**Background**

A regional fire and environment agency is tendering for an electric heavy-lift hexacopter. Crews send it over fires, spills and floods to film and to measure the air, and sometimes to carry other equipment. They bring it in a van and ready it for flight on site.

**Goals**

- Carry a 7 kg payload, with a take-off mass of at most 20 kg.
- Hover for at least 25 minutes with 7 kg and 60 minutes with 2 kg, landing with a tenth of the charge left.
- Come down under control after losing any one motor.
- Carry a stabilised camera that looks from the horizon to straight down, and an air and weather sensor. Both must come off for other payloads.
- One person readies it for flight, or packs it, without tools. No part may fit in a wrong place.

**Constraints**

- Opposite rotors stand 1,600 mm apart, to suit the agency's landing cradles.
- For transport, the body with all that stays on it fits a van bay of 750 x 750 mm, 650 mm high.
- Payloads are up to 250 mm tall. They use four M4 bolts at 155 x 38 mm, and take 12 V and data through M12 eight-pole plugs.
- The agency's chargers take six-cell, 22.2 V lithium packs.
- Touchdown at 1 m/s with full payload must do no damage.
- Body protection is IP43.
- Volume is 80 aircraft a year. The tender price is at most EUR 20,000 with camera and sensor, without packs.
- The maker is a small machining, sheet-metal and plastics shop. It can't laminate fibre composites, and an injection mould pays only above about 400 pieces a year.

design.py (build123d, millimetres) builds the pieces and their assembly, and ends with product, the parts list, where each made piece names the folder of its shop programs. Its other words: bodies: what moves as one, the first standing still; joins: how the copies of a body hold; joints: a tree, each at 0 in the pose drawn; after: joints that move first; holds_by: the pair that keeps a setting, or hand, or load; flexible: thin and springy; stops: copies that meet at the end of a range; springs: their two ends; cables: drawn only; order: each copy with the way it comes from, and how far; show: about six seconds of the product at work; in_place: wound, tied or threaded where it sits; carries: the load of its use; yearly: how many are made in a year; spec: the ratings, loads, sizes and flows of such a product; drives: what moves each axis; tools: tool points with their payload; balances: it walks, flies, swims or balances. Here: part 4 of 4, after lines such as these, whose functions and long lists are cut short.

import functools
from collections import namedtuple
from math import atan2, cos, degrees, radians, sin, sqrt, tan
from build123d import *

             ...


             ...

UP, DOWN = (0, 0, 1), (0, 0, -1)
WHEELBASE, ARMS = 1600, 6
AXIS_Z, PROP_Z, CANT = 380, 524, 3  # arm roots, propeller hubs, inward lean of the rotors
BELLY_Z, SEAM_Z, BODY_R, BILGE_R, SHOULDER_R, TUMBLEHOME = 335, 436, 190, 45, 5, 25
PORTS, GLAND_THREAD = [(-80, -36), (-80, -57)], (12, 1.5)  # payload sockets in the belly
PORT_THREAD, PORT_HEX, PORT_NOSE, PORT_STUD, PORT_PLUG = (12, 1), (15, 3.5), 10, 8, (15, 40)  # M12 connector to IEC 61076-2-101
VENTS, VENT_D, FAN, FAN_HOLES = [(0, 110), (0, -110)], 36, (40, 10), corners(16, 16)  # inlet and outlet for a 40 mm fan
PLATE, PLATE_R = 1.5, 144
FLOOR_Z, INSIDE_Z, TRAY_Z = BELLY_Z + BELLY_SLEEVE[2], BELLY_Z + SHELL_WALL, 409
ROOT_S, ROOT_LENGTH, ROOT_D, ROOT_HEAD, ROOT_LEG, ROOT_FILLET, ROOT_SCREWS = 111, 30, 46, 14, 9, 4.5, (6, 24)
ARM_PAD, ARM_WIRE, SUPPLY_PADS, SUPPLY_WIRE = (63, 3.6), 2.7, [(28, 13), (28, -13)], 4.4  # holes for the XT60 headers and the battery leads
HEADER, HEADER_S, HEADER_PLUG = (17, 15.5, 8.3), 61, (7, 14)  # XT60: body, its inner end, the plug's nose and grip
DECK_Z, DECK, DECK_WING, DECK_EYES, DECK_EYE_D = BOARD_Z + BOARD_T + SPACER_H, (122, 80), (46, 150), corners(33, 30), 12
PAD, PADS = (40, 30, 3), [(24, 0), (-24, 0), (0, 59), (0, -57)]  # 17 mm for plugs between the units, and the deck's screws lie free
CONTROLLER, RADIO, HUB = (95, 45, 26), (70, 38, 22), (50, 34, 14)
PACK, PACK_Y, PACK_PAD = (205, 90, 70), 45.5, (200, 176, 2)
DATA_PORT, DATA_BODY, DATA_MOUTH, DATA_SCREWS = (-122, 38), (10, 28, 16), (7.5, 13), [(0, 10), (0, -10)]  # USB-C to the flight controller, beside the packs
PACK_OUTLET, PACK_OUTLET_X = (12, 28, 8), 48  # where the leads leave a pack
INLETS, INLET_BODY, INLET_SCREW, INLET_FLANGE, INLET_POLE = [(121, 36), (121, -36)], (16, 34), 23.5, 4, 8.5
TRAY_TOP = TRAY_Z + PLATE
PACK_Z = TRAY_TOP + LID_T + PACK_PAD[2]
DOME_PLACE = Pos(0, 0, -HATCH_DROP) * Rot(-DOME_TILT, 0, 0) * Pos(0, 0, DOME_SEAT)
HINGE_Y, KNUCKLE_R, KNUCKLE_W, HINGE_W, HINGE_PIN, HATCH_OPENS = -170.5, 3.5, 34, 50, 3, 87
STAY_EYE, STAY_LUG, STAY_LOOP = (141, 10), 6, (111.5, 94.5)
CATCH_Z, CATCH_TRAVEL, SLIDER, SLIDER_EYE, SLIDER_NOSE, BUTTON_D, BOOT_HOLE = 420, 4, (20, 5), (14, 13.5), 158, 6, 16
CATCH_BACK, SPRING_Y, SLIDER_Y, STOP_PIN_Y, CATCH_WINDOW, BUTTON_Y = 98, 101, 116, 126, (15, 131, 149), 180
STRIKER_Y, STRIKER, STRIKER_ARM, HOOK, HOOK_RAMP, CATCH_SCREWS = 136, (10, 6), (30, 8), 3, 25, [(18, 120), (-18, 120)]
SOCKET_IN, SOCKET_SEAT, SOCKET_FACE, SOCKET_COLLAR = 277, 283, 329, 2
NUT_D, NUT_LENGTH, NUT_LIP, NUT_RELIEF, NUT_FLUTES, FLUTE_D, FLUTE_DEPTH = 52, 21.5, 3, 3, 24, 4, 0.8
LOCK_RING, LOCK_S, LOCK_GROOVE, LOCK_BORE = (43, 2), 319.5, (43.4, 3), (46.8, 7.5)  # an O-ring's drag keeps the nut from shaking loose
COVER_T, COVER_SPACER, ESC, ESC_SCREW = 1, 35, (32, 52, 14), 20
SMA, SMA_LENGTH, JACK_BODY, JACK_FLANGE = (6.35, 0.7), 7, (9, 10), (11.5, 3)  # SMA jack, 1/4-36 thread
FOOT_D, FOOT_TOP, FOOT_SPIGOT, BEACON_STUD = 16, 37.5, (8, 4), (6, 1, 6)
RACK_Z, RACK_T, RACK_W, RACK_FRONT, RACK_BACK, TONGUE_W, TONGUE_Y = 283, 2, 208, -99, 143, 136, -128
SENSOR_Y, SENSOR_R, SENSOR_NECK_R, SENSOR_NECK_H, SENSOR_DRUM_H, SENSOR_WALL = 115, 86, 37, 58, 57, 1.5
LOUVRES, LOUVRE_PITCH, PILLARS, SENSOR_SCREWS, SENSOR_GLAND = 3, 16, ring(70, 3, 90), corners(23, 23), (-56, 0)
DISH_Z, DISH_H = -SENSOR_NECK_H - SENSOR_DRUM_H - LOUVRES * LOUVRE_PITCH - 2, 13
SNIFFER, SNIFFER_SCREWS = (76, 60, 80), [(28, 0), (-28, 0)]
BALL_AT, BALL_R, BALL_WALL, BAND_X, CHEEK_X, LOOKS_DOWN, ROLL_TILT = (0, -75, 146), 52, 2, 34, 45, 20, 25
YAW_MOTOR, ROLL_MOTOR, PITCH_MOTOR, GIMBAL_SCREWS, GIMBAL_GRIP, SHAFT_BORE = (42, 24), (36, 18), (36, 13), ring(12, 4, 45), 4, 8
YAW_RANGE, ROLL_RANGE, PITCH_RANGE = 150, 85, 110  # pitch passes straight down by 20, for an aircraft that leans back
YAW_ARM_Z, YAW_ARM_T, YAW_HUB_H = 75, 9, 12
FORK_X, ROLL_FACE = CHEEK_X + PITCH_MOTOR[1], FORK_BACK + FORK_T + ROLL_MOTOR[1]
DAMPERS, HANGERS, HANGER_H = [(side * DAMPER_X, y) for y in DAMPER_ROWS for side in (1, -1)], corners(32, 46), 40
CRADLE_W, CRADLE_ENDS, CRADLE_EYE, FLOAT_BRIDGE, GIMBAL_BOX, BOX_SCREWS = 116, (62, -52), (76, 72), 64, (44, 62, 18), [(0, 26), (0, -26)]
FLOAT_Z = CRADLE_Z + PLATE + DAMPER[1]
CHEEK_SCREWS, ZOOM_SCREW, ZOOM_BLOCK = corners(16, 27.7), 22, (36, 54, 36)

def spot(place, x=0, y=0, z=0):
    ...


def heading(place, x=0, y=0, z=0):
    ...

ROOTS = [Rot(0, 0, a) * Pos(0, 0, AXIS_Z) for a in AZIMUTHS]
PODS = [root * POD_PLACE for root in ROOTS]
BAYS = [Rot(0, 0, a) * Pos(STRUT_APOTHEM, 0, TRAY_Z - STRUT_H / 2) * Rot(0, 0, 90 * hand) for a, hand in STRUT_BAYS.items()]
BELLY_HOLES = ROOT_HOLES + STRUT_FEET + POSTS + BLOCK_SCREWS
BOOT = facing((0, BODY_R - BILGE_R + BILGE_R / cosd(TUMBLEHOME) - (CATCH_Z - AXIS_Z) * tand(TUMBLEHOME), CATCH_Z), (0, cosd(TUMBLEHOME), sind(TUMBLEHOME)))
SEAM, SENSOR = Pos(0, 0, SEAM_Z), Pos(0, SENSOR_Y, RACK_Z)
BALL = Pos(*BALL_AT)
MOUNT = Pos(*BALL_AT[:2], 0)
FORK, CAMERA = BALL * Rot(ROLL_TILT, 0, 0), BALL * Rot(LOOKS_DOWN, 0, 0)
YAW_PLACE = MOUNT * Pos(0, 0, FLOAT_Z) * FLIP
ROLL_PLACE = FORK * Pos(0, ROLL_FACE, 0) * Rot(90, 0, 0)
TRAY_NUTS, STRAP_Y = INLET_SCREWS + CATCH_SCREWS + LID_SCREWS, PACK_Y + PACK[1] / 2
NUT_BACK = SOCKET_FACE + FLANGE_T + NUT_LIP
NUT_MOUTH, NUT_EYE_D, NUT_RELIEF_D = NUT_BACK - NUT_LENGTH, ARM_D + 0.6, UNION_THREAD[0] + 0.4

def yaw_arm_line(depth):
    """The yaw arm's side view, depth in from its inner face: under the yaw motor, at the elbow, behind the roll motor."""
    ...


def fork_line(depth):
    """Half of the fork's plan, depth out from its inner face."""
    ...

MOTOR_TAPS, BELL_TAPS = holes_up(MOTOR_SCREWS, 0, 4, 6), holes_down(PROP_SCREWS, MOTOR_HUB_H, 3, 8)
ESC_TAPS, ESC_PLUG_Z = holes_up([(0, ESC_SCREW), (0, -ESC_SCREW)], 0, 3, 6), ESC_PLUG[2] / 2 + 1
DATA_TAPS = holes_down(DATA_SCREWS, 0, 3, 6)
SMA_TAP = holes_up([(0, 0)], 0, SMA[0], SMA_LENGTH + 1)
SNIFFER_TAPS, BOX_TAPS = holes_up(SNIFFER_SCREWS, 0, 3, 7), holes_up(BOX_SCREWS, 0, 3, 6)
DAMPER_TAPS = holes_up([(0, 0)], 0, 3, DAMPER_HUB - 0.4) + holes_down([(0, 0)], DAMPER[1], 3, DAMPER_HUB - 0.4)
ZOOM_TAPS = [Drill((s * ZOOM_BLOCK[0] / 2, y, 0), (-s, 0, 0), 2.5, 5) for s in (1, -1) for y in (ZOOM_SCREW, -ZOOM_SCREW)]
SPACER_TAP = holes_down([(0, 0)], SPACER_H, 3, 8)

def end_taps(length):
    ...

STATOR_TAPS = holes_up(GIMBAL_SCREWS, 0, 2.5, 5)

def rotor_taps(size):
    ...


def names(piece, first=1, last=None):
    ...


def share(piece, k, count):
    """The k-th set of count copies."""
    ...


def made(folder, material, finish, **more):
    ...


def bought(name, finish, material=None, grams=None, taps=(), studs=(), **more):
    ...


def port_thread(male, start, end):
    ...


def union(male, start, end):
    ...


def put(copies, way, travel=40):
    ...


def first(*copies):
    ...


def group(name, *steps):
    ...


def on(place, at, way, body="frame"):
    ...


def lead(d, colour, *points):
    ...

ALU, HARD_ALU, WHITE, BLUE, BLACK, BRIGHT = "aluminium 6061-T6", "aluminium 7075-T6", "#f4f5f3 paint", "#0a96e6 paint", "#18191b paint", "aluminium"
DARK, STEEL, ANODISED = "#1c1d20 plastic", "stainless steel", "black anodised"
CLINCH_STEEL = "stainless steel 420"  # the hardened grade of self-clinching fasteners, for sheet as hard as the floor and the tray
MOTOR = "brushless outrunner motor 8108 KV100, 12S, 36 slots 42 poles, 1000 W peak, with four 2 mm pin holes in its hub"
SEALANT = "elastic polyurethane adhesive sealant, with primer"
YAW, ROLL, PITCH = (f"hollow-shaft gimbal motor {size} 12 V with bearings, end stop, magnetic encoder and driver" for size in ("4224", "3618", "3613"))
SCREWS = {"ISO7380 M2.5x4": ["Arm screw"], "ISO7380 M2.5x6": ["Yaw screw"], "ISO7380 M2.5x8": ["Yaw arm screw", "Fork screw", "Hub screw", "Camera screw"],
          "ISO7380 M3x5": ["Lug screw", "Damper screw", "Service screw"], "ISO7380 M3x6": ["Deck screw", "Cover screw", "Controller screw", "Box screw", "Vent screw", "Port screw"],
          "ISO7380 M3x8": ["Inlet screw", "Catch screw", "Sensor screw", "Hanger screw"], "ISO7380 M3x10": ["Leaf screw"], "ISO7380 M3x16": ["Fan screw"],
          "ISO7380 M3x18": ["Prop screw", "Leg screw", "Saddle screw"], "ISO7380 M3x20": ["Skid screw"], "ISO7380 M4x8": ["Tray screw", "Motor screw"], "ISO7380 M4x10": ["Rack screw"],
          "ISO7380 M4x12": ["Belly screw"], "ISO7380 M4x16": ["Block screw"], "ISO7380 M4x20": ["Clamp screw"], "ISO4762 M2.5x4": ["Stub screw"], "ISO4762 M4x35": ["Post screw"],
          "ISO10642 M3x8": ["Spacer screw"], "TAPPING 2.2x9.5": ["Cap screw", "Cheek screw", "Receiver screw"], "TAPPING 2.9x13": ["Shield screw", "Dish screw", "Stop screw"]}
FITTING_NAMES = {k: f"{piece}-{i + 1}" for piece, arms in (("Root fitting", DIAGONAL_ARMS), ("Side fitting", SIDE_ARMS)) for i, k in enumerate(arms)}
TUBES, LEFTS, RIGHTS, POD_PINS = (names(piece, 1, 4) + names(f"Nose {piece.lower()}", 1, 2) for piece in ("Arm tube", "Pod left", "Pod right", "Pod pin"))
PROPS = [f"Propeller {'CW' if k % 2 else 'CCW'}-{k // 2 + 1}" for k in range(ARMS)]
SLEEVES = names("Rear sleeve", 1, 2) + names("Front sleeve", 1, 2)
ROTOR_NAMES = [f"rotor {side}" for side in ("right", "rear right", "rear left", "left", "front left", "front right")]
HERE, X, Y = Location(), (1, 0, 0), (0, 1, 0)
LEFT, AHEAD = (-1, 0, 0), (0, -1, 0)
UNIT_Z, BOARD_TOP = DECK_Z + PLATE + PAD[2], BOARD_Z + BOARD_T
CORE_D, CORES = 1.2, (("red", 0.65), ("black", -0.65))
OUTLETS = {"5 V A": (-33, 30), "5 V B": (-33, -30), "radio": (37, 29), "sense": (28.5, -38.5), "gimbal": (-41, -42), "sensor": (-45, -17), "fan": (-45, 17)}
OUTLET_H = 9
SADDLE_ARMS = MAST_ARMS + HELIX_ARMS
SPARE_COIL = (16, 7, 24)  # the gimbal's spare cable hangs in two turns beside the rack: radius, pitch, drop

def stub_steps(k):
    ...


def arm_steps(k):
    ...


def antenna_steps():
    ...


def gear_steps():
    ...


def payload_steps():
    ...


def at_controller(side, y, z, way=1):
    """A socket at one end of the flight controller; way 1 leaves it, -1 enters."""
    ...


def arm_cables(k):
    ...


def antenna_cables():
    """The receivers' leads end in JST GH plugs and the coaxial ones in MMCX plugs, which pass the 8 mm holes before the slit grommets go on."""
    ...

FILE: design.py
def battery_cables():
    """Each pack's leads lie free along its top for a hand's length, so that the plug lifts out. The inlets' leads are soldered to the board before it goes in."""
    (x, y), under, top, cables = INLETS[0], TRAY_TOP - 8, PACK_Z + PACK[2] + PACK_OUTLET[2] / 2, []
    for side, colour, pad in ((1, "red", SUPPLY_PADS[0]), (-1, "black", SUPPLY_PADS[1])):
        for d, pole, own in ((6.3, INLET_POLE, "red"), (3, 0, "grey"), (6.3, -INLET_POLE, "black")):
            cables.append(lead(d, own, on(HERE, (PACK_OUTLET_X + PACK_OUTLET[0] / 2, side * PACK_Y + pole, top), X), on(HERE, (x - 22, side * y + pole, top), X),
                               on(HERE, (x, side * y + pole, top - 22), DOWN), on(HERE, (x, side * y + pole, TRAY_TOP + 28), DOWN)))
        cables.append(lead(6.3, colour, on(HERE, (x, side * (y + INLET_POLE), under), DOWN), on(HERE, (104, side * 40, BOARD_TOP + 22), (-1, -side * 0.6, -0.4)),
                           on(HERE, (pad[0] + 40, side * 22, BOARD_TOP + 20), (-1, -side * 0.1, 0)), on(HERE, (pad[0] + 20, side * 19, BOARD_TOP + 20), (-1, -side * 0.3, 0)), on(HERE, (*pad, BOARD_TOP), DOWN)))
        way = [on(HERE, (102, y - 4, UNIT_Z + 13), (-1, -0.5, 0.3)), on(HERE, (80, 0, UNIT_Z + 27), AHEAD), on(HERE, (76, -45, UNIT_Z + 25), (-0.6, -1, 0))] if side > 0 else [on(HERE, (102, -y - 6, UNIT_Z + 10), (-1, -0.5, 0))]
        cables.append(lead(3, "grey", on(HERE, (x, side * y, under), DOWN), *way, on(HERE, (HUB[0] / 2, PADS[3][1] + side * 5, UNIT_Z + 8), LEFT)))
    return cables + [lead(6.3, "yellow", on(HERE, (x, y - INLET_POLE, under), DOWN), on(HERE, (x - 22, y - INLET_POLE, AXIS_Z), LEFT), on(HERE, (x - 22 - y + INLET_POLE, 0, AXIS_Z), AHEAD),
                          on(HERE, (x - 22, INLET_POLE - y, AXIS_Z), X), on(HERE, (x, INLET_POLE - y, under), UP))]


def supply_cables():
    socket, cables = lambda name: on(HERE, (*OUTLETS[name], BOARD_TOP + OUTLET_H), UP), []
    for name, (x, y), colour, end in zip(("radio", "5 V A", "5 V B", "sense"), DECK_EYES, ("yellow", "red", "red", "white"), (PADS[2][1] - RADIO[1] / 2, CONTROLLER[1] / 2, -CONTROLLER[1] / 2, -CONTROLLER[1] / 2)):
        cables.append(lead(2.4, colour, socket(name), on(HERE, (x, y, UNIT_Z + 1), UP), on(HERE, (x - 2 * x / abs(x), end, UNIT_Z + 9), (0, end - y, 0))))
    for span in ((PADS[3][1] + HUB[1] / 2, -CONTROLLER[1] / 2), (CONTROLLER[1] / 2, PADS[2][1] - RADIO[1] / 2)):
        cables += [lead(CORE_D, colour, *[on(HERE, (d, end, UNIT_Z + 8), Y) for end in span]) for colour, d in CORES]
    cables += [lead(CORE_D, colour, on(HERE, (OUTLETS["fan"][0] + d, OUTLETS["fan"][1], BOARD_TOP + OUTLET_H), UP), on(HERE, (d - 44, 32, BOARD_TOP + 19), (0.2, 1, 0)), on(HERE, (d - 20, 70, BOARD_TOP + 15), (0.4, 1, 0)),
                    on(HERE, (d - 8, VENTS[0][1] - FAN[0] / 2, INSIDE_Z + FAN[1]), (0, 1, -1))) for colour, d in CORES]
    # a supply lead and a data lead reach each socket in the belly; outside, the payload's own cable begins at its plug
    (sx, sy), (gx, gy), back, tail = *PORTS, BELLY_Z + PORT_STUD, BELLY_Z - PORT_HEX[1] - 1 - PORT_PLUG[1]
    hub = [on(HERE, (-HUB[0] / 2, PADS[3][1] - 2, UNIT_Z + 8), LEFT), on(HERE, (-70, -46, UNIT_Z + 2), (-1, 0.7, -0.6))]
    radio = [on(HERE, (-RADIO[0] / 2, PADS[2][1] - 6, UNIT_Z + 14), LEFT), on(HERE, (-88, 10, UNIT_Z + 25), AHEAD), on(HERE, (-88, -40, UNIT_Z + 10), (0.2, -1, -0.8))]
    for (x, y), d, start in ((PORTS[0], 1.6, [socket("sensor"), on(HERE, (-62, -22, BOARD_TOP + 19), (-1, -0.2, 0))]), (PORTS[0], -1.6, hub),
                             (PORTS[1], 1.6, [socket("gimbal"), on(HERE, (-60, -49, BOARD_TOP + 19), (-1, -0.4, 0))]), (PORTS[1], -1.6, radio)):
        cables.append(lead(3, "yellow" if d > 0 else "black", *start, on(HERE, (x, y + d, back + 8), DOWN), on(HERE, (x, y + d, back), DOWN)))
    turn = (sy - gy) / 2  # a jumper gives both sockets the same data, so that their plugs may be swapped
    cables.append(lead(2.4, "grey", on(HERE, (sx - 3.4, sy, back), UP), on(HERE, (sx - 3.4, sy - turn, back + turn), AHEAD), on(HERE, (gx - 3.4, gy, back), DOWN)))
    cables.append(lead(3, "black", on(HERE, (*DATA_PORT, TRAY_Z - DATA_BODY[2]), DOWN), on(HERE, (DATA_PORT[0] + 14, DATA_PORT[1] - 6, UNIT_Z + 2), (1, -0.5, 0)), at_controller(-1, 6.5, 6, -1)))
    r, pitch, drop = SPARE_COIL
    coil = [on(HERE, (gx - r + r * cosd(a), gy - pitch * a / 360, RACK_Z - drop - r * sind(a)), (-sind(a), -0.07, -cosd(a))) for a in range(0, 720, 90)]
    return cables + [
        lead(5, "black", on(HERE, (sx, sy, tail), DOWN), on(HERE, (sx, sy, RACK_Z - 4), DOWN), on(HERE, (sx, sy + 24, RACK_Z - 26), Y), on(HERE, (-62, SENSOR_Y - 22, RACK_Z - 16), (0.3, 1, 0)),
             *[on(SENSOR, (*SENSOR_GLAND, z - SENSOR_NECK_H), DOWN) for z in (22, -10)], on(SENSOR, (-SNIFFER[0] / 2, 0, DISH_Z + 72), X)),
        lead(5, "black", on(HERE, (gx, gy, tail), DOWN), *coil, on(HERE, (-GIMBAL_BOX[0] / 2, BALL_AT[1], FLOAT_Z + 10), X))]


def stay_cords():
    """Two cords from the tray's screws to the hatch. They lie folded beside the packs, and come taut as the hinge reaches its stop."""
    (x, reach), low, high = STAY_LOOP, TRAY_TOP + 1.2, TRAY_TOP + 20  # their end eyes aren't drawn
    return [{"d": 1.5, "finish": "black fabric", "through": [
        on(HERE, (side * (ROOT_S + ROOT_SCREWS[1] - 4), 0, low), (-side, 0, 0.5)), on(HERE, (side * 117, 0, low + 4), (-side, 0, 0)), on(HERE, (side * x, -12, low), AHEAD), on(HERE, (side * x, -reach, low), AHEAD),
        on(HERE, (side * x, -reach - 9, (low + high) / 2), UP), on(HERE, (side * x, -reach, high), Y), on(HERE, (side * x, -20, high), Y), on(HERE, (side * 128, -11, SEAM_Z + 6), (side, 0, 0.4)),
        on(SEAM, (side * STAY_EYE[0], -STAY_LUG / 2, STAY_EYE[1]), Y, "hatch")]} for side in (1, -1)]


def gimbal_cables():
    top, cables = FLOAT_Z + PLATE + 4 - BALL_AT[2], []
    slope = (0, sind(ROLL_TILT), -cosd(ROLL_TILT))
    for colour, d in CORES:
        middle, groove = yaw_arm_line(YAW_ARM_T / 2 + d), fork_line(2.5 + d)
        cables.append(lead(CORE_D, colour, on(MOUNT, (GIMBAL_BOX[0] / 2, d, FLOAT_Z + 12), X), on(MOUNT, (36, d, FLOAT_Z + 4.5), DOWN), on(MOUNT, (YAW_MOTOR[0] / 2, d, FLOAT_Z - 3), LEFT)))
        for x, reach in ((-1.4, "roll"), (0, "camera"), (1.4, "pitch")):
            way = [on(BALL, (x, d, top), DOWN), on(BALL, (x, d, middle[0][1] + 6), DOWN, "yaw"), on(BALL, (x, 6 + d, middle[0][1]), Y, "yaw"), on(BALL, (x, middle[1][0] - 7, middle[1][1]), Y, "yaw"),
                   on(BALL, Vector(x, *middle[1]) + Vector(slope) * 7, slope, "yaw"), on(FORK, (x, ROLL_FACE + YAW_ARM_T / 2 + d, 6), DOWN, "yaw"), on(FORK, (x, ROLL_FACE - 1.5, -d), AHEAD, "yaw")]
            if reach != "roll":
                z, slant = x - 0.7, (groove[2][0] - groove[1][0], groove[2][1] - groove[1][1], 0)
                way += [on(FORK, (d, groove[0][1] + 6, z), AHEAD, "roll"), on(FORK, (6, groove[0][1], z), X, "roll"), on(FORK, (groove[1][0] - 6, groove[1][1], z), X, "roll"),
                        on(FORK, ((groove[1][0] + groove[2][0]) / 2, (groove[1][1] + groove[2][1]) / 2, z), slant, "roll"), on(FORK, (groove[2][0], groove[2][1] - 6, z), AHEAD, "roll"),
                        on(FORK, (groove[3][0] + 0.3, 6, z), AHEAD, "roll"), on(FORK, (groove[3][0] - 6, -d, z), LEFT, "roll")]
            if reach == "camera":
                way.append(on(CAMERA, (ZOOM_BLOCK[0] / 2, -d, 0), LEFT, "camera"))
            cables.append(lead(CORE_D, colour, *way))
    return cables


product = {
    "name": "Electric heavy-lift hexacopter, 1600 mm wheelbase",
    "yearly": 80,
    "pieces": {
        "Body shell": made("body_shell", "PA6", WHITE),
        "Floor plate": made("floor_plate", HARD_ALU, ANODISED),
        "Root fitting": made("root_fitting", ALU, BRIGHT),
        "Side fitting": made("side_fitting", ALU, BRIGHT),
        "Frame strut": made("frame_strut", ALU, BRIGHT),
        "Filter holder": made("filter_holder", "PA12", "#b4b8ba plastic"),
        "Stub tube": made("stub_tube", ALU, BRIGHT),
        "Power board": made("power_board", "FR4", "green"),
        "Avionics deck": made("avionics_deck", ALU, ANODISED),
        "Foam pad": made("foam_pad", "foam", "dark grey foam"),
        "Battery tray": made("battery_tray", HARD_ALU, ANODISED),
        "Service cover": made("service_cover", "ABS", DARK),
        "Pack pad": made("pack_pad", "foam", "dark grey foam"),
        "Pack stop": made("pack_stop", "PA12", DARK),
        "Nut block": made("nut_block", "PA12", DARK),
        "Hatch": made("hatch", "PA12", WHITE),
        "Dome": made("dome", "ASA", BLUE),
        "Hinge leaf": made("hinge_leaf", "PA12", "#3a3c40 plastic"),
        "Catch base": made("catch_base", "PA12", DARK),
        "Catch slider": made("catch_slider", "PA12", DARK),
        "Catch spring": made("catch_spring", "stainless steel 304", STEEL),
        "Arm socket": made("arm_socket", ALU, "grey anodised", threads=union(True, LOCK_S + LOCK_GROOVE[1] / 2, SOCKET_FACE)),
        "Arm spigot": made("arm_spigot", ALU, "grey anodised"),
        "Union nut": made("union_nut", ALU, ANODISED, threads=union(False, NUT_MOUTH + LOCK_BORE[1], NUT_BACK - NUT_LIP - NUT_RELIEF)),
        "Arm tube": made("arm_tube", ALU, WHITE),
        "Nose arm tube": made("arm_tube", ALU, BLUE),
        "Pod left": made("pod_left", "PC-ABS", WHITE),
        "Pod right": made("pod_right", "PC-ABS", WHITE),
        "Nose pod left": made("pod_left", "PC-ABS", BLUE),
        "Nose pod right": made("pod_right", "PC-ABS", BLUE),
        "Motor plate": made("motor_plate", ALU, ANODISED),
        "Pod cover": made("pod_cover", ALU, ANODISED),
        "Prop clamp": made("prop_clamp", ALU, ANODISED),
        "Mast": made("mast", "PA12", WHITE),
        "Mast cap": made("mast_cap", "PA12", WHITE),
        "Antenna boss": made("antenna_boss", "PA12", WHITE),
        "Beacon foot": made("beacon_foot", "PA12", "#b4b8ba plastic"),
        "Leg hoop": made("leg_hoop", "alloy steel 42CrMo4", BLACK),
        "Hoop block": made("hoop_block", ALU, BRIGHT),
        "Hoop cap": made("hoop_cap", ALU, BRIGHT),
        "Skid tee": made("skid_tee", ALU, BRIGHT),
        "Skid": made("skid", HARD_ALU, "dark grey anodised"),
        "Front sleeve": made("skid_sleeve", "foam", "#f0473f foam"),
        "Rear sleeve": made("skid_sleeve", "foam", "#8d908c foam"),
        "Rack post": made("rack_post", ALU, BRIGHT),
        "Rack plate": made("rack_plate", HARD_ALU, ANODISED),
        "Sensor shield": made("sensor_shield", "PA12", WHITE),
        "Sensor dish": made("sensor_dish", "PA12", WHITE),
        "Damper cradle": made("damper_cradle", ALU, ANODISED),
        "Gimbal plate": made("gimbal_plate", ALU, ANODISED),
        "Yaw arm": made("yaw_arm", "PA12", DARK),
        "Camera fork": made("camera_fork", "PA12", DARK),
        "Ball band": made("ball_band", "PA12", WHITE),
        "Ball cheek": made("ball_cheek", "PA12", DARK),
        "Lens bezel": made("lens_bezel", ALU, ANODISED),
        "Idler housing": made("idler_housing", ALU, ANODISED),
        "Pitch trunnion": made("pitch_trunnion", ALU, BRIGHT),
        "Motor base": bought(MOTOR, BLACK, ALU, 42, MOTOR_TAPS),
        "Motor stator": bought(MOTOR, "copper", "copper", 125),
        "Motor bearing": bought(MOTOR, STEEL, "bearing steel 100Cr6", 6),
        "Motor bell": bought(MOTOR, BLACK, ALU, 96, BELL_TAPS),
        "Propeller CCW": bought("carbon propeller 28 x 9.2 inch, anticlockwise, with two pin holes 25 mm apart", "#8d939c paint", "carbon fibre", 85),
        "Propeller CW": bought("carbon propeller 28 x 9.2 inch, clockwise, with two pin holes 16 mm apart", "#8d939c paint", "carbon fibre", 85),
        "Speed controller": bought("potted brushless speed controller 12S 40 A, 100 V peak, with sockets for supply and motor", BLACK, ALU, 50, ESC_TAPS),
        "Supply plug": bought("keyed 2+3 pole sealed cable plug 30 A, 60 A peak", "#e8b400 plastic", "PA6", 4),
        "Motor plug": bought("keyed 3 pole sealed motor plug 30 A, 60 A peak", "#e8b400 plastic", "PA6", 4),
        "Arm receptacle": bought("round 2+3 pole power connector 40 A, keyed female insert", DARK, "PA6", 10),
        "Arm plug": bought("round 2+3 pole power connector 40 A, keyed male insert", DARK, "PA6", 11),
        "Battery pack": bought("lithium battery pack 6S 22.2 V 30 Ah with 125 A fuse, thermistor and protection board that reports each cell on isolated CAN", "#2b2f36 plastic", "PVC", 2600),
        "Battery strap": bought("hook-and-loop battery strap 20 x 600", "black fabric", "fabric", 10, flexible=True),
        "Battery inlet": bought("2+4 pole 8 mm panel connector 150 A", "#e8b400 plastic", "PA6", 28),
        "Battery plug": bought("2+4 pole 8 mm anti-spark plug 150 A", "#e8b400 plastic", "PA6", 24),
        "Flight controller": bought("dual-redundant flight controller 5 V 4 W, with IMUs, barometers, buzzer and motor cut-off", BLACK, ALU, 95),
        "Radio": bought("2.4 GHz control and video radio 12 V 8 W, with fan", BLACK, ALU, 75),
        "Signal hub": bought("CAN hub with RTK receiver 5 V 1 W", DARK, "ABS", 28),
        "GNSS receiver": bought("GNSS receiver with compass, CAN, 5 V 0.5 W", DARK, "ABS", 32),
        "Antenna jack": bought("sealed SMA flange jack on coaxial cable", STEEL, "stainless steel 304", 5, studs=[(*SMA, SMA_LENGTH)]),
        "Helix antenna": bought("helix RTK antenna, SMA", DARK, "ABS", 19, SMA_TAP),
        "Whip antenna": bought("2.4 GHz flexible whip antenna, SMA", DARK, "TPE", 20, SMA_TAP),
        "Beacon": bought("LED beacon 5 V 1 W, on a hollow M6 stud", "#b4b8ba plastic", "PC", 12, studs=[BEACON_STUD]),
        "Belly sleeve": bought("spacer sleeve 8 x 4.3 x 3.5", BRIGHT, ALU, 0.35),
        "Neck bond": bought(SEALANT, "#f4f5f3 rubber", "rubber", 5),
        "Sleeve bond": bought(SEALANT, "#f4f5f3 rubber", "rubber", 0.2),
        "Hatch gasket": bought("self-adhesive silicone lip seal 8.5 x 7.5, by the metre", "black rubber", "silicone", 18),
        "Arm header": bought("XT60PW board connector 30 A, 60 A peak", "#e8b400 plastic", "PA6", 4),
        "Header plug": bought("XT60 cable plug 30 A, 60 A peak", "#e8b400 plastic", "PA6", 3.5),
        "Body fan": bought("fan 40 x 10, 12 V 1 W", DARK, "PBT-GF30", 14),
        "Vent filter": bought("slide-in mesh filter for a 40 mm fan, with tab", "#b4b8ba plastic", "ABS", 1.5),
        "Data port": bought("USB-C panel socket on a lead, with two M3 nuts", DARK, "PVC", 6, DATA_TAPS),
        "Hoop bush": bought("flanged rubber bush 12 x 16 x 14, 70 Shore A", "black rubber", "rubber EPDM", 2.4),
        "Payload socket": bought("M12 panel socket, 8 poles 2 A, IP67", STEEL, "zinc", 12, threads=[port_thread(True, PORT_HEX[1], PORT_HEX[1] + PORT_NOSE), {**port_thread(True, 0, -PORT_STUD), "pitch": GLAND_THREAD[1]}]),
        "Payload plug": bought("M12 cable plug, 8 poles 2 A, IP67", "#8d908c plastic", "PA6", 13, threads=[port_thread(False, 0, PORT_NOSE - 1)]),
        "Leaf seal": bought("sealing washer M3", "black rubber", "rubber EPDM", 0.1),
        "Button boot": bought("silicone push-button boot for a 16 mm hole", "#e8e9e6 rubber", "silicone", 1),
        "Pod bush": bought("three-hole sealing grommet for an 11 mm hole", "black rubber", "rubber EPDM", 0.5),
        "Lead bush": bought("slit rubber cable grommet for an 8 mm hole", "black rubber", "rubber", 0.4),
        "Deck bush": bought("slit rubber cable grommet for a 12 mm hole", "black rubber", "rubber", 0.3),
        "Skid plug": bought("rubber tube plug 12 mm", "black rubber", "rubber", 1),
        "Air sensor": bought("air and weather sensor module 12 V 3 W", "light grey plastic", "ABS", 260, SNIFFER_TAPS),
        "Gimbal controller": bought("three-axis gimbal controller 12 V 5 W", BLACK, ALU, 45, BOX_TAPS),
        "Damper": bought("hollow silicone gimbal damper 16 x 14, 1.5 N/mm, 5 mm travel, M3 both ends", "black rubber", "silicone", 2, DAMPER_TAPS),
        "Yaw stator": bought(YAW, BLACK, ALU, 52, STATOR_TAPS),
        "Yaw rotor": bought(YAW, BLACK, ALU, 36, rotor_taps(YAW_MOTOR)),
        "Roll stator": bought(ROLL, BLACK, ALU, 34, STATOR_TAPS),
        "Roll rotor": bought(ROLL, BLACK, ALU, 22, rotor_taps(ROLL_MOTOR)),
        "Pitch stator": bought(PITCH, BLACK, ALU, 23, STATOR_TAPS),
        "Pitch rotor": bought(PITCH, BLACK, ALU, 16, rotor_taps(PITCH_MOTOR)),
        "Zoom camera": bought("10x zoom block camera with IMU 12 V 3 W", BLACK, "ABS", 110, ZOOM_TAPS),
        "Lens window": bought("coated glass window 28 x 2", "#2a2530 glass", "glass", 3),
        "Deck spacer": bought("hex spacer M3x25 male-female", BRIGHT, ALU, 1.6, SPACER_TAP, [(3, 0.5, 6)]),
        "Cover spacer": bought("hex spacer M3x35 female-female", BRIGHT, ALU, 2.1, end_taps(COVER_SPACER)),
        "Gimbal hanger": bought("hex spacer M3x40 female-female", BLACK, ALU, 2.5, end_taps(HANGER_H)),
        "Board standoff": {"bought": "STANDOFF M3x8", "material": CLINCH_STEEL},
        "Cable gland": {"bought": "GLAND M12", "finish": "dark grey plastic"},
        "Gland nut": {"bought": "ISO4035 M12x1.5"},
        "Leaf nut": {"bought": "ISO10511 M3"},
        "Tray nut": {"bought": "CLINCH M3", "material": CLINCH_STEEL},
        "Beacon insert": {"bought": "INSERT M6x6"},
        "Hinge pin": bought("headed pin 3 x 52, grooved for an E-clip", STEEL, "stainless steel 304", 3),
        "Hinge clip": {"bought": "DIN6799 2.3", "flexible": True},
        "Catch pin": {"bought": "ISO2338 3x14"},
        "Key pin": {"bought": "ISO2338 4x8"},
        "Root pin": {"bought": "ISO2338 3x8"},
        "Insert pin": {"bought": "ISO2338 2x6"},
        "Hand pin": {"bought": "ISO2338 2x12"},
        "Pod pin": {"bought": "ISO2338 4x40", "finish": WHITE, "material": "stainless steel 304"},
        "Nose pod pin": {"bought": "ISO2338 4x40", "finish": BLUE, "material": "stainless steel 304"},
        "Saddle nut": {"bought": "ISO4032 M3"},
        "Holder insert": {"bought": "INSERT M3x4"},
        "Drag ring": {"bought": "ORING 3x2"},
        "Spigot seal": {"bought": "ORING 35x1.5"},
        "Lock ring": {"bought": "ORING 43x2"},
        "Idler outer ring": {"bought": "BEARING 688"},
        "Idler inner ring": {"bought": "BEARING 688"},
        **{piece: {"bought": size, "finish": "blackened steel", "material": "stainless steel 304"} for size, pieces in SCREWS.items() for piece in pieces},
    },
    "bodies": {
        "frame": ["Body shell-1"],
        **{name: [f"Motor bell-{k + 1}", PROPS[k], f"Prop clamp-{k + 1}", *share("Prop screw", k, 4), *share("Hand pin", k, 2)] for k, name in enumerate(ROTOR_NAMES)},
        "yaw": ["Yaw rotor-1", "Yaw arm-1", "Roll stator-1", *names("Yaw arm screw", 1, 8)],
        "roll": ["Roll rotor-1", "Camera fork-1", "Pitch stator-1", "Idler housing-1", "Idler outer ring-1", *names("Fork screw", 1, 12)],
        "camera": ["Pitch rotor-1", "Pitch trunnion-1", "Idler inner ring-1", "Ball band-1", "Zoom camera-1", "Lens bezel-1", "Lens window-1", *names("Ball cheek", 1, 2),
                   *names("Hub screw", 1, 8), *names("Cheek screw", 1, 8), *names("Camera screw", 1, 4)],
        "hatch": ["Hatch-1", "Dome-1"],
        "catch": ["Catch slider-1"],
    },
    "joins": [
        *[[copy, "Floor plate-1", "press"] for copy in names("Board standoff", 1, 4)],
        *[[copy, "Battery tray-1", "press"] for copy in names("Tray nut", 1, len(TRAY_NUTS))],
        *[[copy, "Body shell-1", "glue"] for copy in ("Hinge leaf-1", *names("Neck bond", 1, ARMS), *names("Mast", 1, 2), *names("Antenna boss", 1, 2), *names("Beacon foot", 1, 2), *names("Antenna jack", 3, 4),
                                                       *names("Filter holder", 1, 2))],
        *[[bond, other, "glue"] for bond in names("Sleeve bond", 1, len(BELLY_HOLES)) for other in ("Body shell-1", "Floor plate-1")],
        *[[f"Nut block-{i + 1}", other, "glue"] for i, k in enumerate(SADDLE_ARMS) for other in (f"Stub tube-{k + 1}", *share("Saddle nut", i, 2))],
        *[[f"Beacon insert-{n}", f"Beacon foot-{n}", "press"] for n in (1, 2)],  # set with heat
        *[[insert, f"Filter holder-{k + 1}", "press"] for k in (0, 1) for insert in share("Holder insert", k, 2)],  # set with heat
        *[[f"Vent filter-{n}", f"Filter holder-{n}", "snap"] for n in (1, 2)],
        *[join for k, n in enumerate(range(1, ARMS + 1)) for join in (
            [f"Stub tube-{n}", FITTING_NAMES[k], "glue"], [f"Arm socket-{n}", f"Stub tube-{n}", "glue"], [f"Arm receptacle-{n}", f"Arm socket-{n}", "glue"],
            [f"Arm plug-{n}", f"Arm spigot-{n}", "glue"], [f"Key pin-{n}", f"Arm socket-{n}", "glue"], [TUBES[k], f"Arm spigot-{n}", "glue"], [LEFTS[k], RIGHTS[k], "glue"],
            [f"Neck bond-{n}", f"Stub tube-{n}", "glue"], [f"Pod bush-{n}", LEFTS[k], "press"], [POD_PINS[k], TUBES[k], "glue"], [f"Root pin-{n}", FITTING_NAMES[k], "glue"],
            [f"Insert pin-{2 * n - 1}", f"Arm socket-{n}", "glue"], [f"Insert pin-{2 * n}", f"Arm spigot-{n}", "glue"], [f"Arm header-{n}", "Power board-1", "solder"], [f"Header plug-{n}", f"Arm header-{n}", "press"],
            *[[f"{plug}-{n}", f"Speed controller-{n}", "press"] for plug in ("Supply plug", "Motor plug")],
            *[[pin, f"Motor bell-{n}", "glue"] for pin in share("Hand pin", k, 2)],
            *[[half, other, "glue"] for half in (LEFTS[k], RIGHTS[k]) for other in (TUBES[k], f"Motor plate-{n}")])],
        *[[pad, other, "glue"] for pad, unit in zip(names("Foam pad", 1, 4), ("Flight controller-1", "Flight controller-1", "Radio-1", "Signal hub-1")) for other in (unit, "Avionics deck-1")],
        ["Pack pad-1", "Service cover-1", "glue"], ["Hatch gasket-1", "Body shell-1", "glue"], ["Dome-1", "Hatch-1", "glue"],

        *[[strap, held, "tie"] for strap in names("Battery strap", 1, 2) for held in ("Battery tray-1", *names("Battery pack", 1, 2))],  # closed by hook and loop
        *[[f"Battery plug-{n}", f"Battery inlet-{n}", "press"] for n in (1, 2)],  # plugged by hand, and held by its sprung contacts
        *[[f"Antenna jack-{n}", f"Antenna boss-{n}", "glue"] for n in (1, 2)],
        *[[bush, "Body shell-1", "press"] for bush in (*names("Lead bush", 1, 4), "Button boot-1")],
        *[[bush, "Avionics deck-1", "press"] for bush in names("Deck bush", 1, 4)],
        ["Hinge clip-1", "Hinge pin-1", "clamp"], ["Catch pin-1", "Catch base-1", "glue"],
        *[join for k, (skid, hoop) in enumerate(((1, 1), (2, 1), (2, 2), (1, 2))) for join in (
            [SLEEVES[k], f"Skid-{skid}", "press"], [f"Skid plug-{k + 1}", f"Skid-{skid}", "press"],
            [f"Hoop bush-{k + 1}", f"Leg hoop-{hoop}", "press"], [f"Hoop cap-{k + 1}", f"Hoop bush-{k + 1}", "clamp"])],
        ["Lens bezel-1", "Ball band-1", "glue"], ["Lens window-1", "Lens bezel-1", "glue"],
        ["Idler inner ring-1", "Pitch trunnion-1", "glue"],
    ],
    "joints": [
        *[{"name": name, "type": "hinge", "on": "frame", "moves": name, "at": spot(pod), "axis": heading(pod, z=1)} for name, pod in zip(ROTOR_NAMES, PODS)],
        {"name": "gimbal yaw", "type": "hinge", "on": "frame", "moves": "yaw", "at": spot(YAW_PLACE, z=YAW_MOTOR[1] / 2), "axis": UP, "range": [-YAW_RANGE, YAW_RANGE]},
        {"name": "gimbal roll", "type": "hinge", "on": "yaw", "moves": "roll", "at": spot(ROLL_PLACE, z=ROLL_MOTOR[1] / 2), "axis": heading(FORK, y=1), "range": [-ROLL_RANGE, ROLL_RANGE]},
        {"name": "gimbal pitch", "type": "hinge", "on": "roll", "moves": "camera", "at": BALL_AT, "axis": X, "range": [-PITCH_RANGE - LOOKS_DOWN, PITCH_RANGE - LOOKS_DOWN]},
        {"name": "catch", "type": "slide", "on": "frame", "moves": "catch", "at": [0, STOP_PIN_Y, CATCH_Z], "axis": AHEAD, "range": [0, CATCH_TRAVEL]},
        {"name": "hatch", "type": "hinge", "on": "frame", "moves": "hatch", "at": [0, HINGE_Y, SEAM_Z + KNUCKLE_R], "axis": X, "range": [0, HATCH_OPENS], "after": {"catch": CATCH_TRAVEL},
         "holds_by": ["Catch slider-1", "Hatch-1"]},
    ],
    "stops": [{"joint": "catch", "at": end, "between": ["Catch slider-1", "Catch pin-1"]} for end in (0, CATCH_TRAVEL)]
    + [{"joint": "hatch", "at": HATCH_OPENS, "between": ["Hatch-1", "Hinge leaf-1"]}],  # the two stay cords take a hand's push here
    "springs": [{"copy": "Catch spring-1", "from": ["frame", [0, SPRING_Y, CATCH_Z]], "to": ["catch", [0, SLIDER_Y, CATCH_Z]]}],
    "drives": [
        *[{"joint": name, "by": [f"Motor stator-{k + 1}", f"Motor bell-{k + 1}"], "rated": 1.4, "peak": 2.3, "speed": 3400 * 6, "brake": False} for k, name in enumerate(ROTOR_NAMES)],
        {"joint": "gimbal yaw", "by": ["Yaw stator-1", "Yaw rotor-1"], "rated": 0.15, "peak": 0.3, "speed": 90, "brake": False},
        {"joint": "gimbal roll", "by": ["Roll stator-1", "Roll rotor-1"], "rated": 0.1, "peak": 0.18, "speed": 90, "brake": False},
        {"joint": "gimbal pitch", "by": ["Pitch stator-1", "Pitch rotor-1"], "rated": 0.05, "peak": 0.1, "speed": 90, "brake": False},
    ],
    "tools": [{"on": "Rack plate-1", "at": [0, 0, RACK_Z], "payload_kg": 7}],  # other loads bolt to the rack and plug into the belly in place of camera and sensor
    "balances": True,
    # Rails
    #   44.4 V, 53 A in hover with the full payload and 135 A in bursts: two 6S packs in series, each fused at 125 A, through 150 A plugs and 8 AWG leads to the power board and its shunt.
    #     Six 14 AWG pairs, 22.5 A each at most, on 30 A blade fuses and XT60 plugs, go through the arm connectors to the speed controllers, and three phase leads from each to its motor; both plug into the controller.
    #     A diode clamps surges on it at 82 V. The capacitors and speed controllers are rated 100 V; each 75 V converter has a resistor and a second diode that hold it to 73 V. No outlet carries this voltage.
    #   5 V A and 5 V B, 2 A each, from two fused converters on the power board, on red leads: the two halves of the flight controller, which feeds hub, receivers and beacons.
    #   12 V, 1 A, from a third, on a yellow lead: the radio, which shares no converter with the payload.
    #   12 V, 3 A, from a fourth, with the same fuse at each outlet: body fan 1 W; air sensor 3 W; gimbal 24 W, of which 16 W are for its three motors and their encoders,
    #     fed from its controller through the hollow shafts, as is the camera. Both payloads plug into M12 sockets in the belly.
    # Signals: a twisted pair from the flight controller to each speed controller; CAN to the masts; coax from the helix antennas to the hub and from the whips to the radio;
    #   video and control between radio and gimbal, on four poles; CAN between hub and air sensor, on two; a jumper puts all six on both payload sockets; isolated CAN from each pack to the hub, with every cell's voltage and the temperature:
    #   a weak or hot pack forbids take-off or calls the aircraft home, and no pack switches off in flight. USB from the flight controller to the port in the tray.
    # Air: the fan draws through the rear filter in the belly and past the radio; the front filter is outlet, drain and the barometers' static port.
    # Stop: a guarded radio command makes the flight controller cut all six controllers; pulling either battery plug isolates the drives. There are no brakes.
    "cables": [*[c for k in range(ARMS) for c in arm_cables(k)], *antenna_cables(), *battery_cables(), *supply_cables(), *gimbal_cables(), *stay_cords()],
    "order": [
        first("Body shell-1"),
        group("floor", first("Floor plate-1"), put(names("Board standoff", 1, 4), DOWN, 15)),
        {"put": names("Sleeve bond", 1, len(BELLY_HOLES)), "in_place": "poured"}, put(names("Belly sleeve", 1, len(BELLY_HOLES)), DOWN),
        put("@floor", UP, 120), *[{"put": [copy], "path": [heading(ROOTS[k], -5, 0, 5), [0, 0, 120]]} for k, copy in FITTING_NAMES.items()], put(names("Belly screw", 1, 2 * ARMS), DOWN),
        *[step for k in range(ARMS) for step in stub_steps(k)],
        put(names("Payload socket", 1, 2), DOWN), put(names("Gland nut", 1, 2), UP, 120),
        *[step for n in (1, 2) for step in (group(f"holder {n}", first(f"Filter holder-{n}"), put(share("Holder insert", n - 1, 2), UP, 10)), put(f"@holder {n}", DOWN))],
        put("Body fan-1", UP, 120), put(names("Fan screw", 1, 2) + names("Vent screw", 1, 2), UP, 120),
        *gear_steps(), put("Vent filter-1", Y, 50), put("Vent filter-2", AHEAD, 50),
        *[{"put": [f"Frame strut-{k + 1}"], "path": [[0, 0, 10], heading(bay, 18, 0, 9), [0, 0, 100]]} for k, bay in enumerate(BAYS)], put(names("Belly screw", 2 * ARMS + 1, 3 * ARMS), DOWN, 20),
        group("board", first("Power board-1"), put(names("Arm header", 1, ARMS), UP, 15)), put("@board", UP, 120), put(names("Deck spacer", 1, 4), UP, 120),
        *[{"put": [f"Header plug-{k + 1}"], "path": [heading(root, HEADER_PLUG[0] + 2), [0, 0, 100]]} for k, root in enumerate(ROOTS)],
        put("Avionics deck-1", UP, 100), put(names("Deck screw", 1, 4), UP, 100), put(names("Deck bush", 1, 4), UP, 100), put(names("Foam pad", 1, 4), UP, 100),
        put(["Flight controller-1", "Radio-1", "Signal hub-1"], UP, 100),
        *antenna_steps(),
        put("Hinge leaf-1", UP), put(names("Leaf seal", 1, 2), UP), put(names("Leaf screw", 1, 2), UP), {"put": names("Leaf nut", 1, 2), "path": [[0, 0, -6], [0, 30, 0], [0, 0, 40]]},
        group("tray", first("Battery tray-1"), put(names("Tray nut", 1, len(TRAY_NUTS)), DOWN, 15), put(names("Pack stop", 1, 4), UP), put(names("Stop screw", 1, 8), DOWN),
              put("Data port-1", DOWN), put(names("Port screw", 1, 2), UP)),
        put("@tray", UP, 60), put(names("Tray screw", 1, 3 * ARMS), UP, 60), put(names("Battery inlet", 1, 2), UP), put(names("Inlet screw", 1, 4), UP),
        group("catch", first("Catch base-1"), put("Catch spring-1", Y, 60), put("Catch slider-1", Y, 50), put("Catch pin-1", UP)),
        {"put": ["@catch"], "path": [[0, -40, 0], [0, 0, 50]]}, put(names("Catch screw", 1, 2), UP), put("Button boot-1", heading(BOOT, z=1), 20),
        put("Hatch gasket-1", UP), *payload_steps(),
        *[step for k in range(ARMS) for step in arm_steps(k)],
        group("lid", first("Service cover-1"), put("Pack pad-1", UP)), put("@lid", UP, 60), put(names("Service screw", 1, 2), UP),
        put(names("Battery pack", 1, 2), UP, 60),
        {"put": names("Battery strap", 1, 2), "in_place": "threaded"},  # they go through the tray's slots before the cover is fitted, and are closed now
        put(names("Battery plug", 1, 2), UP),
        group("hatch", first("Hatch-1"), put("Dome-1", heading(DOME_PLACE, z=1))),
        {"put": ["@hatch"], "path": [[0, HOOK, 0], [0, 0, 90]]}, put(names("Drag ring", 1, 2), AHEAD, 15), put("Hinge pin-1", LEFT, 60), put("Hinge clip-1", AHEAD, 10),
        *[put(copies, heading(PODS[k], z=1)) for k in range(ARMS) for copies in (PROPS[k], f"Prop clamp-{k + 1}", share("Prop screw", k, 4))],
    ],
    "show": [
        {"move": {"catch": CATCH_TRAVEL}, "seconds": 0.2}, {"move": {"hatch": HATCH_OPENS}, "seconds": 0.7}, {"move": {"hatch": 0}, "seconds": 0.7}, {"move": {"catch": 0}, "seconds": 0.2},
        *[{"move": {**{name: turns * 360 * (-1) ** k for k, name in enumerate(ROTOR_NAMES)}, "gimbal yaw": yaw, "gimbal roll": roll, "gimbal pitch": pitch}, "seconds": 1.2, "steady": True}
          for turns, yaw, roll, pitch in ((1, 90, 0, -20), (3, 0, 45, 70), (5, -90, -45, 20), (7, 0, 0, 0))],
    ],
    "carries": [{"on": ["Rack plate-1"], "newtons": 69}],
    "spec": {
        "grams": 14300,  # 13 kg with batteries, and an estimated 1.3 kg for the camera and the sensor
        "volts": 44.4, "watts": 2350,  # in hover with the full payload
        "ip": 43,  # light rain on the closed body; the motors and pods are open, sealed from the arms, and drain
        "loads": [{"on": f"Motor plate-{k + 1}", "newtons": 65, "way": heading(PODS[k], z=1)} for k in (0, 4)],
    },
}
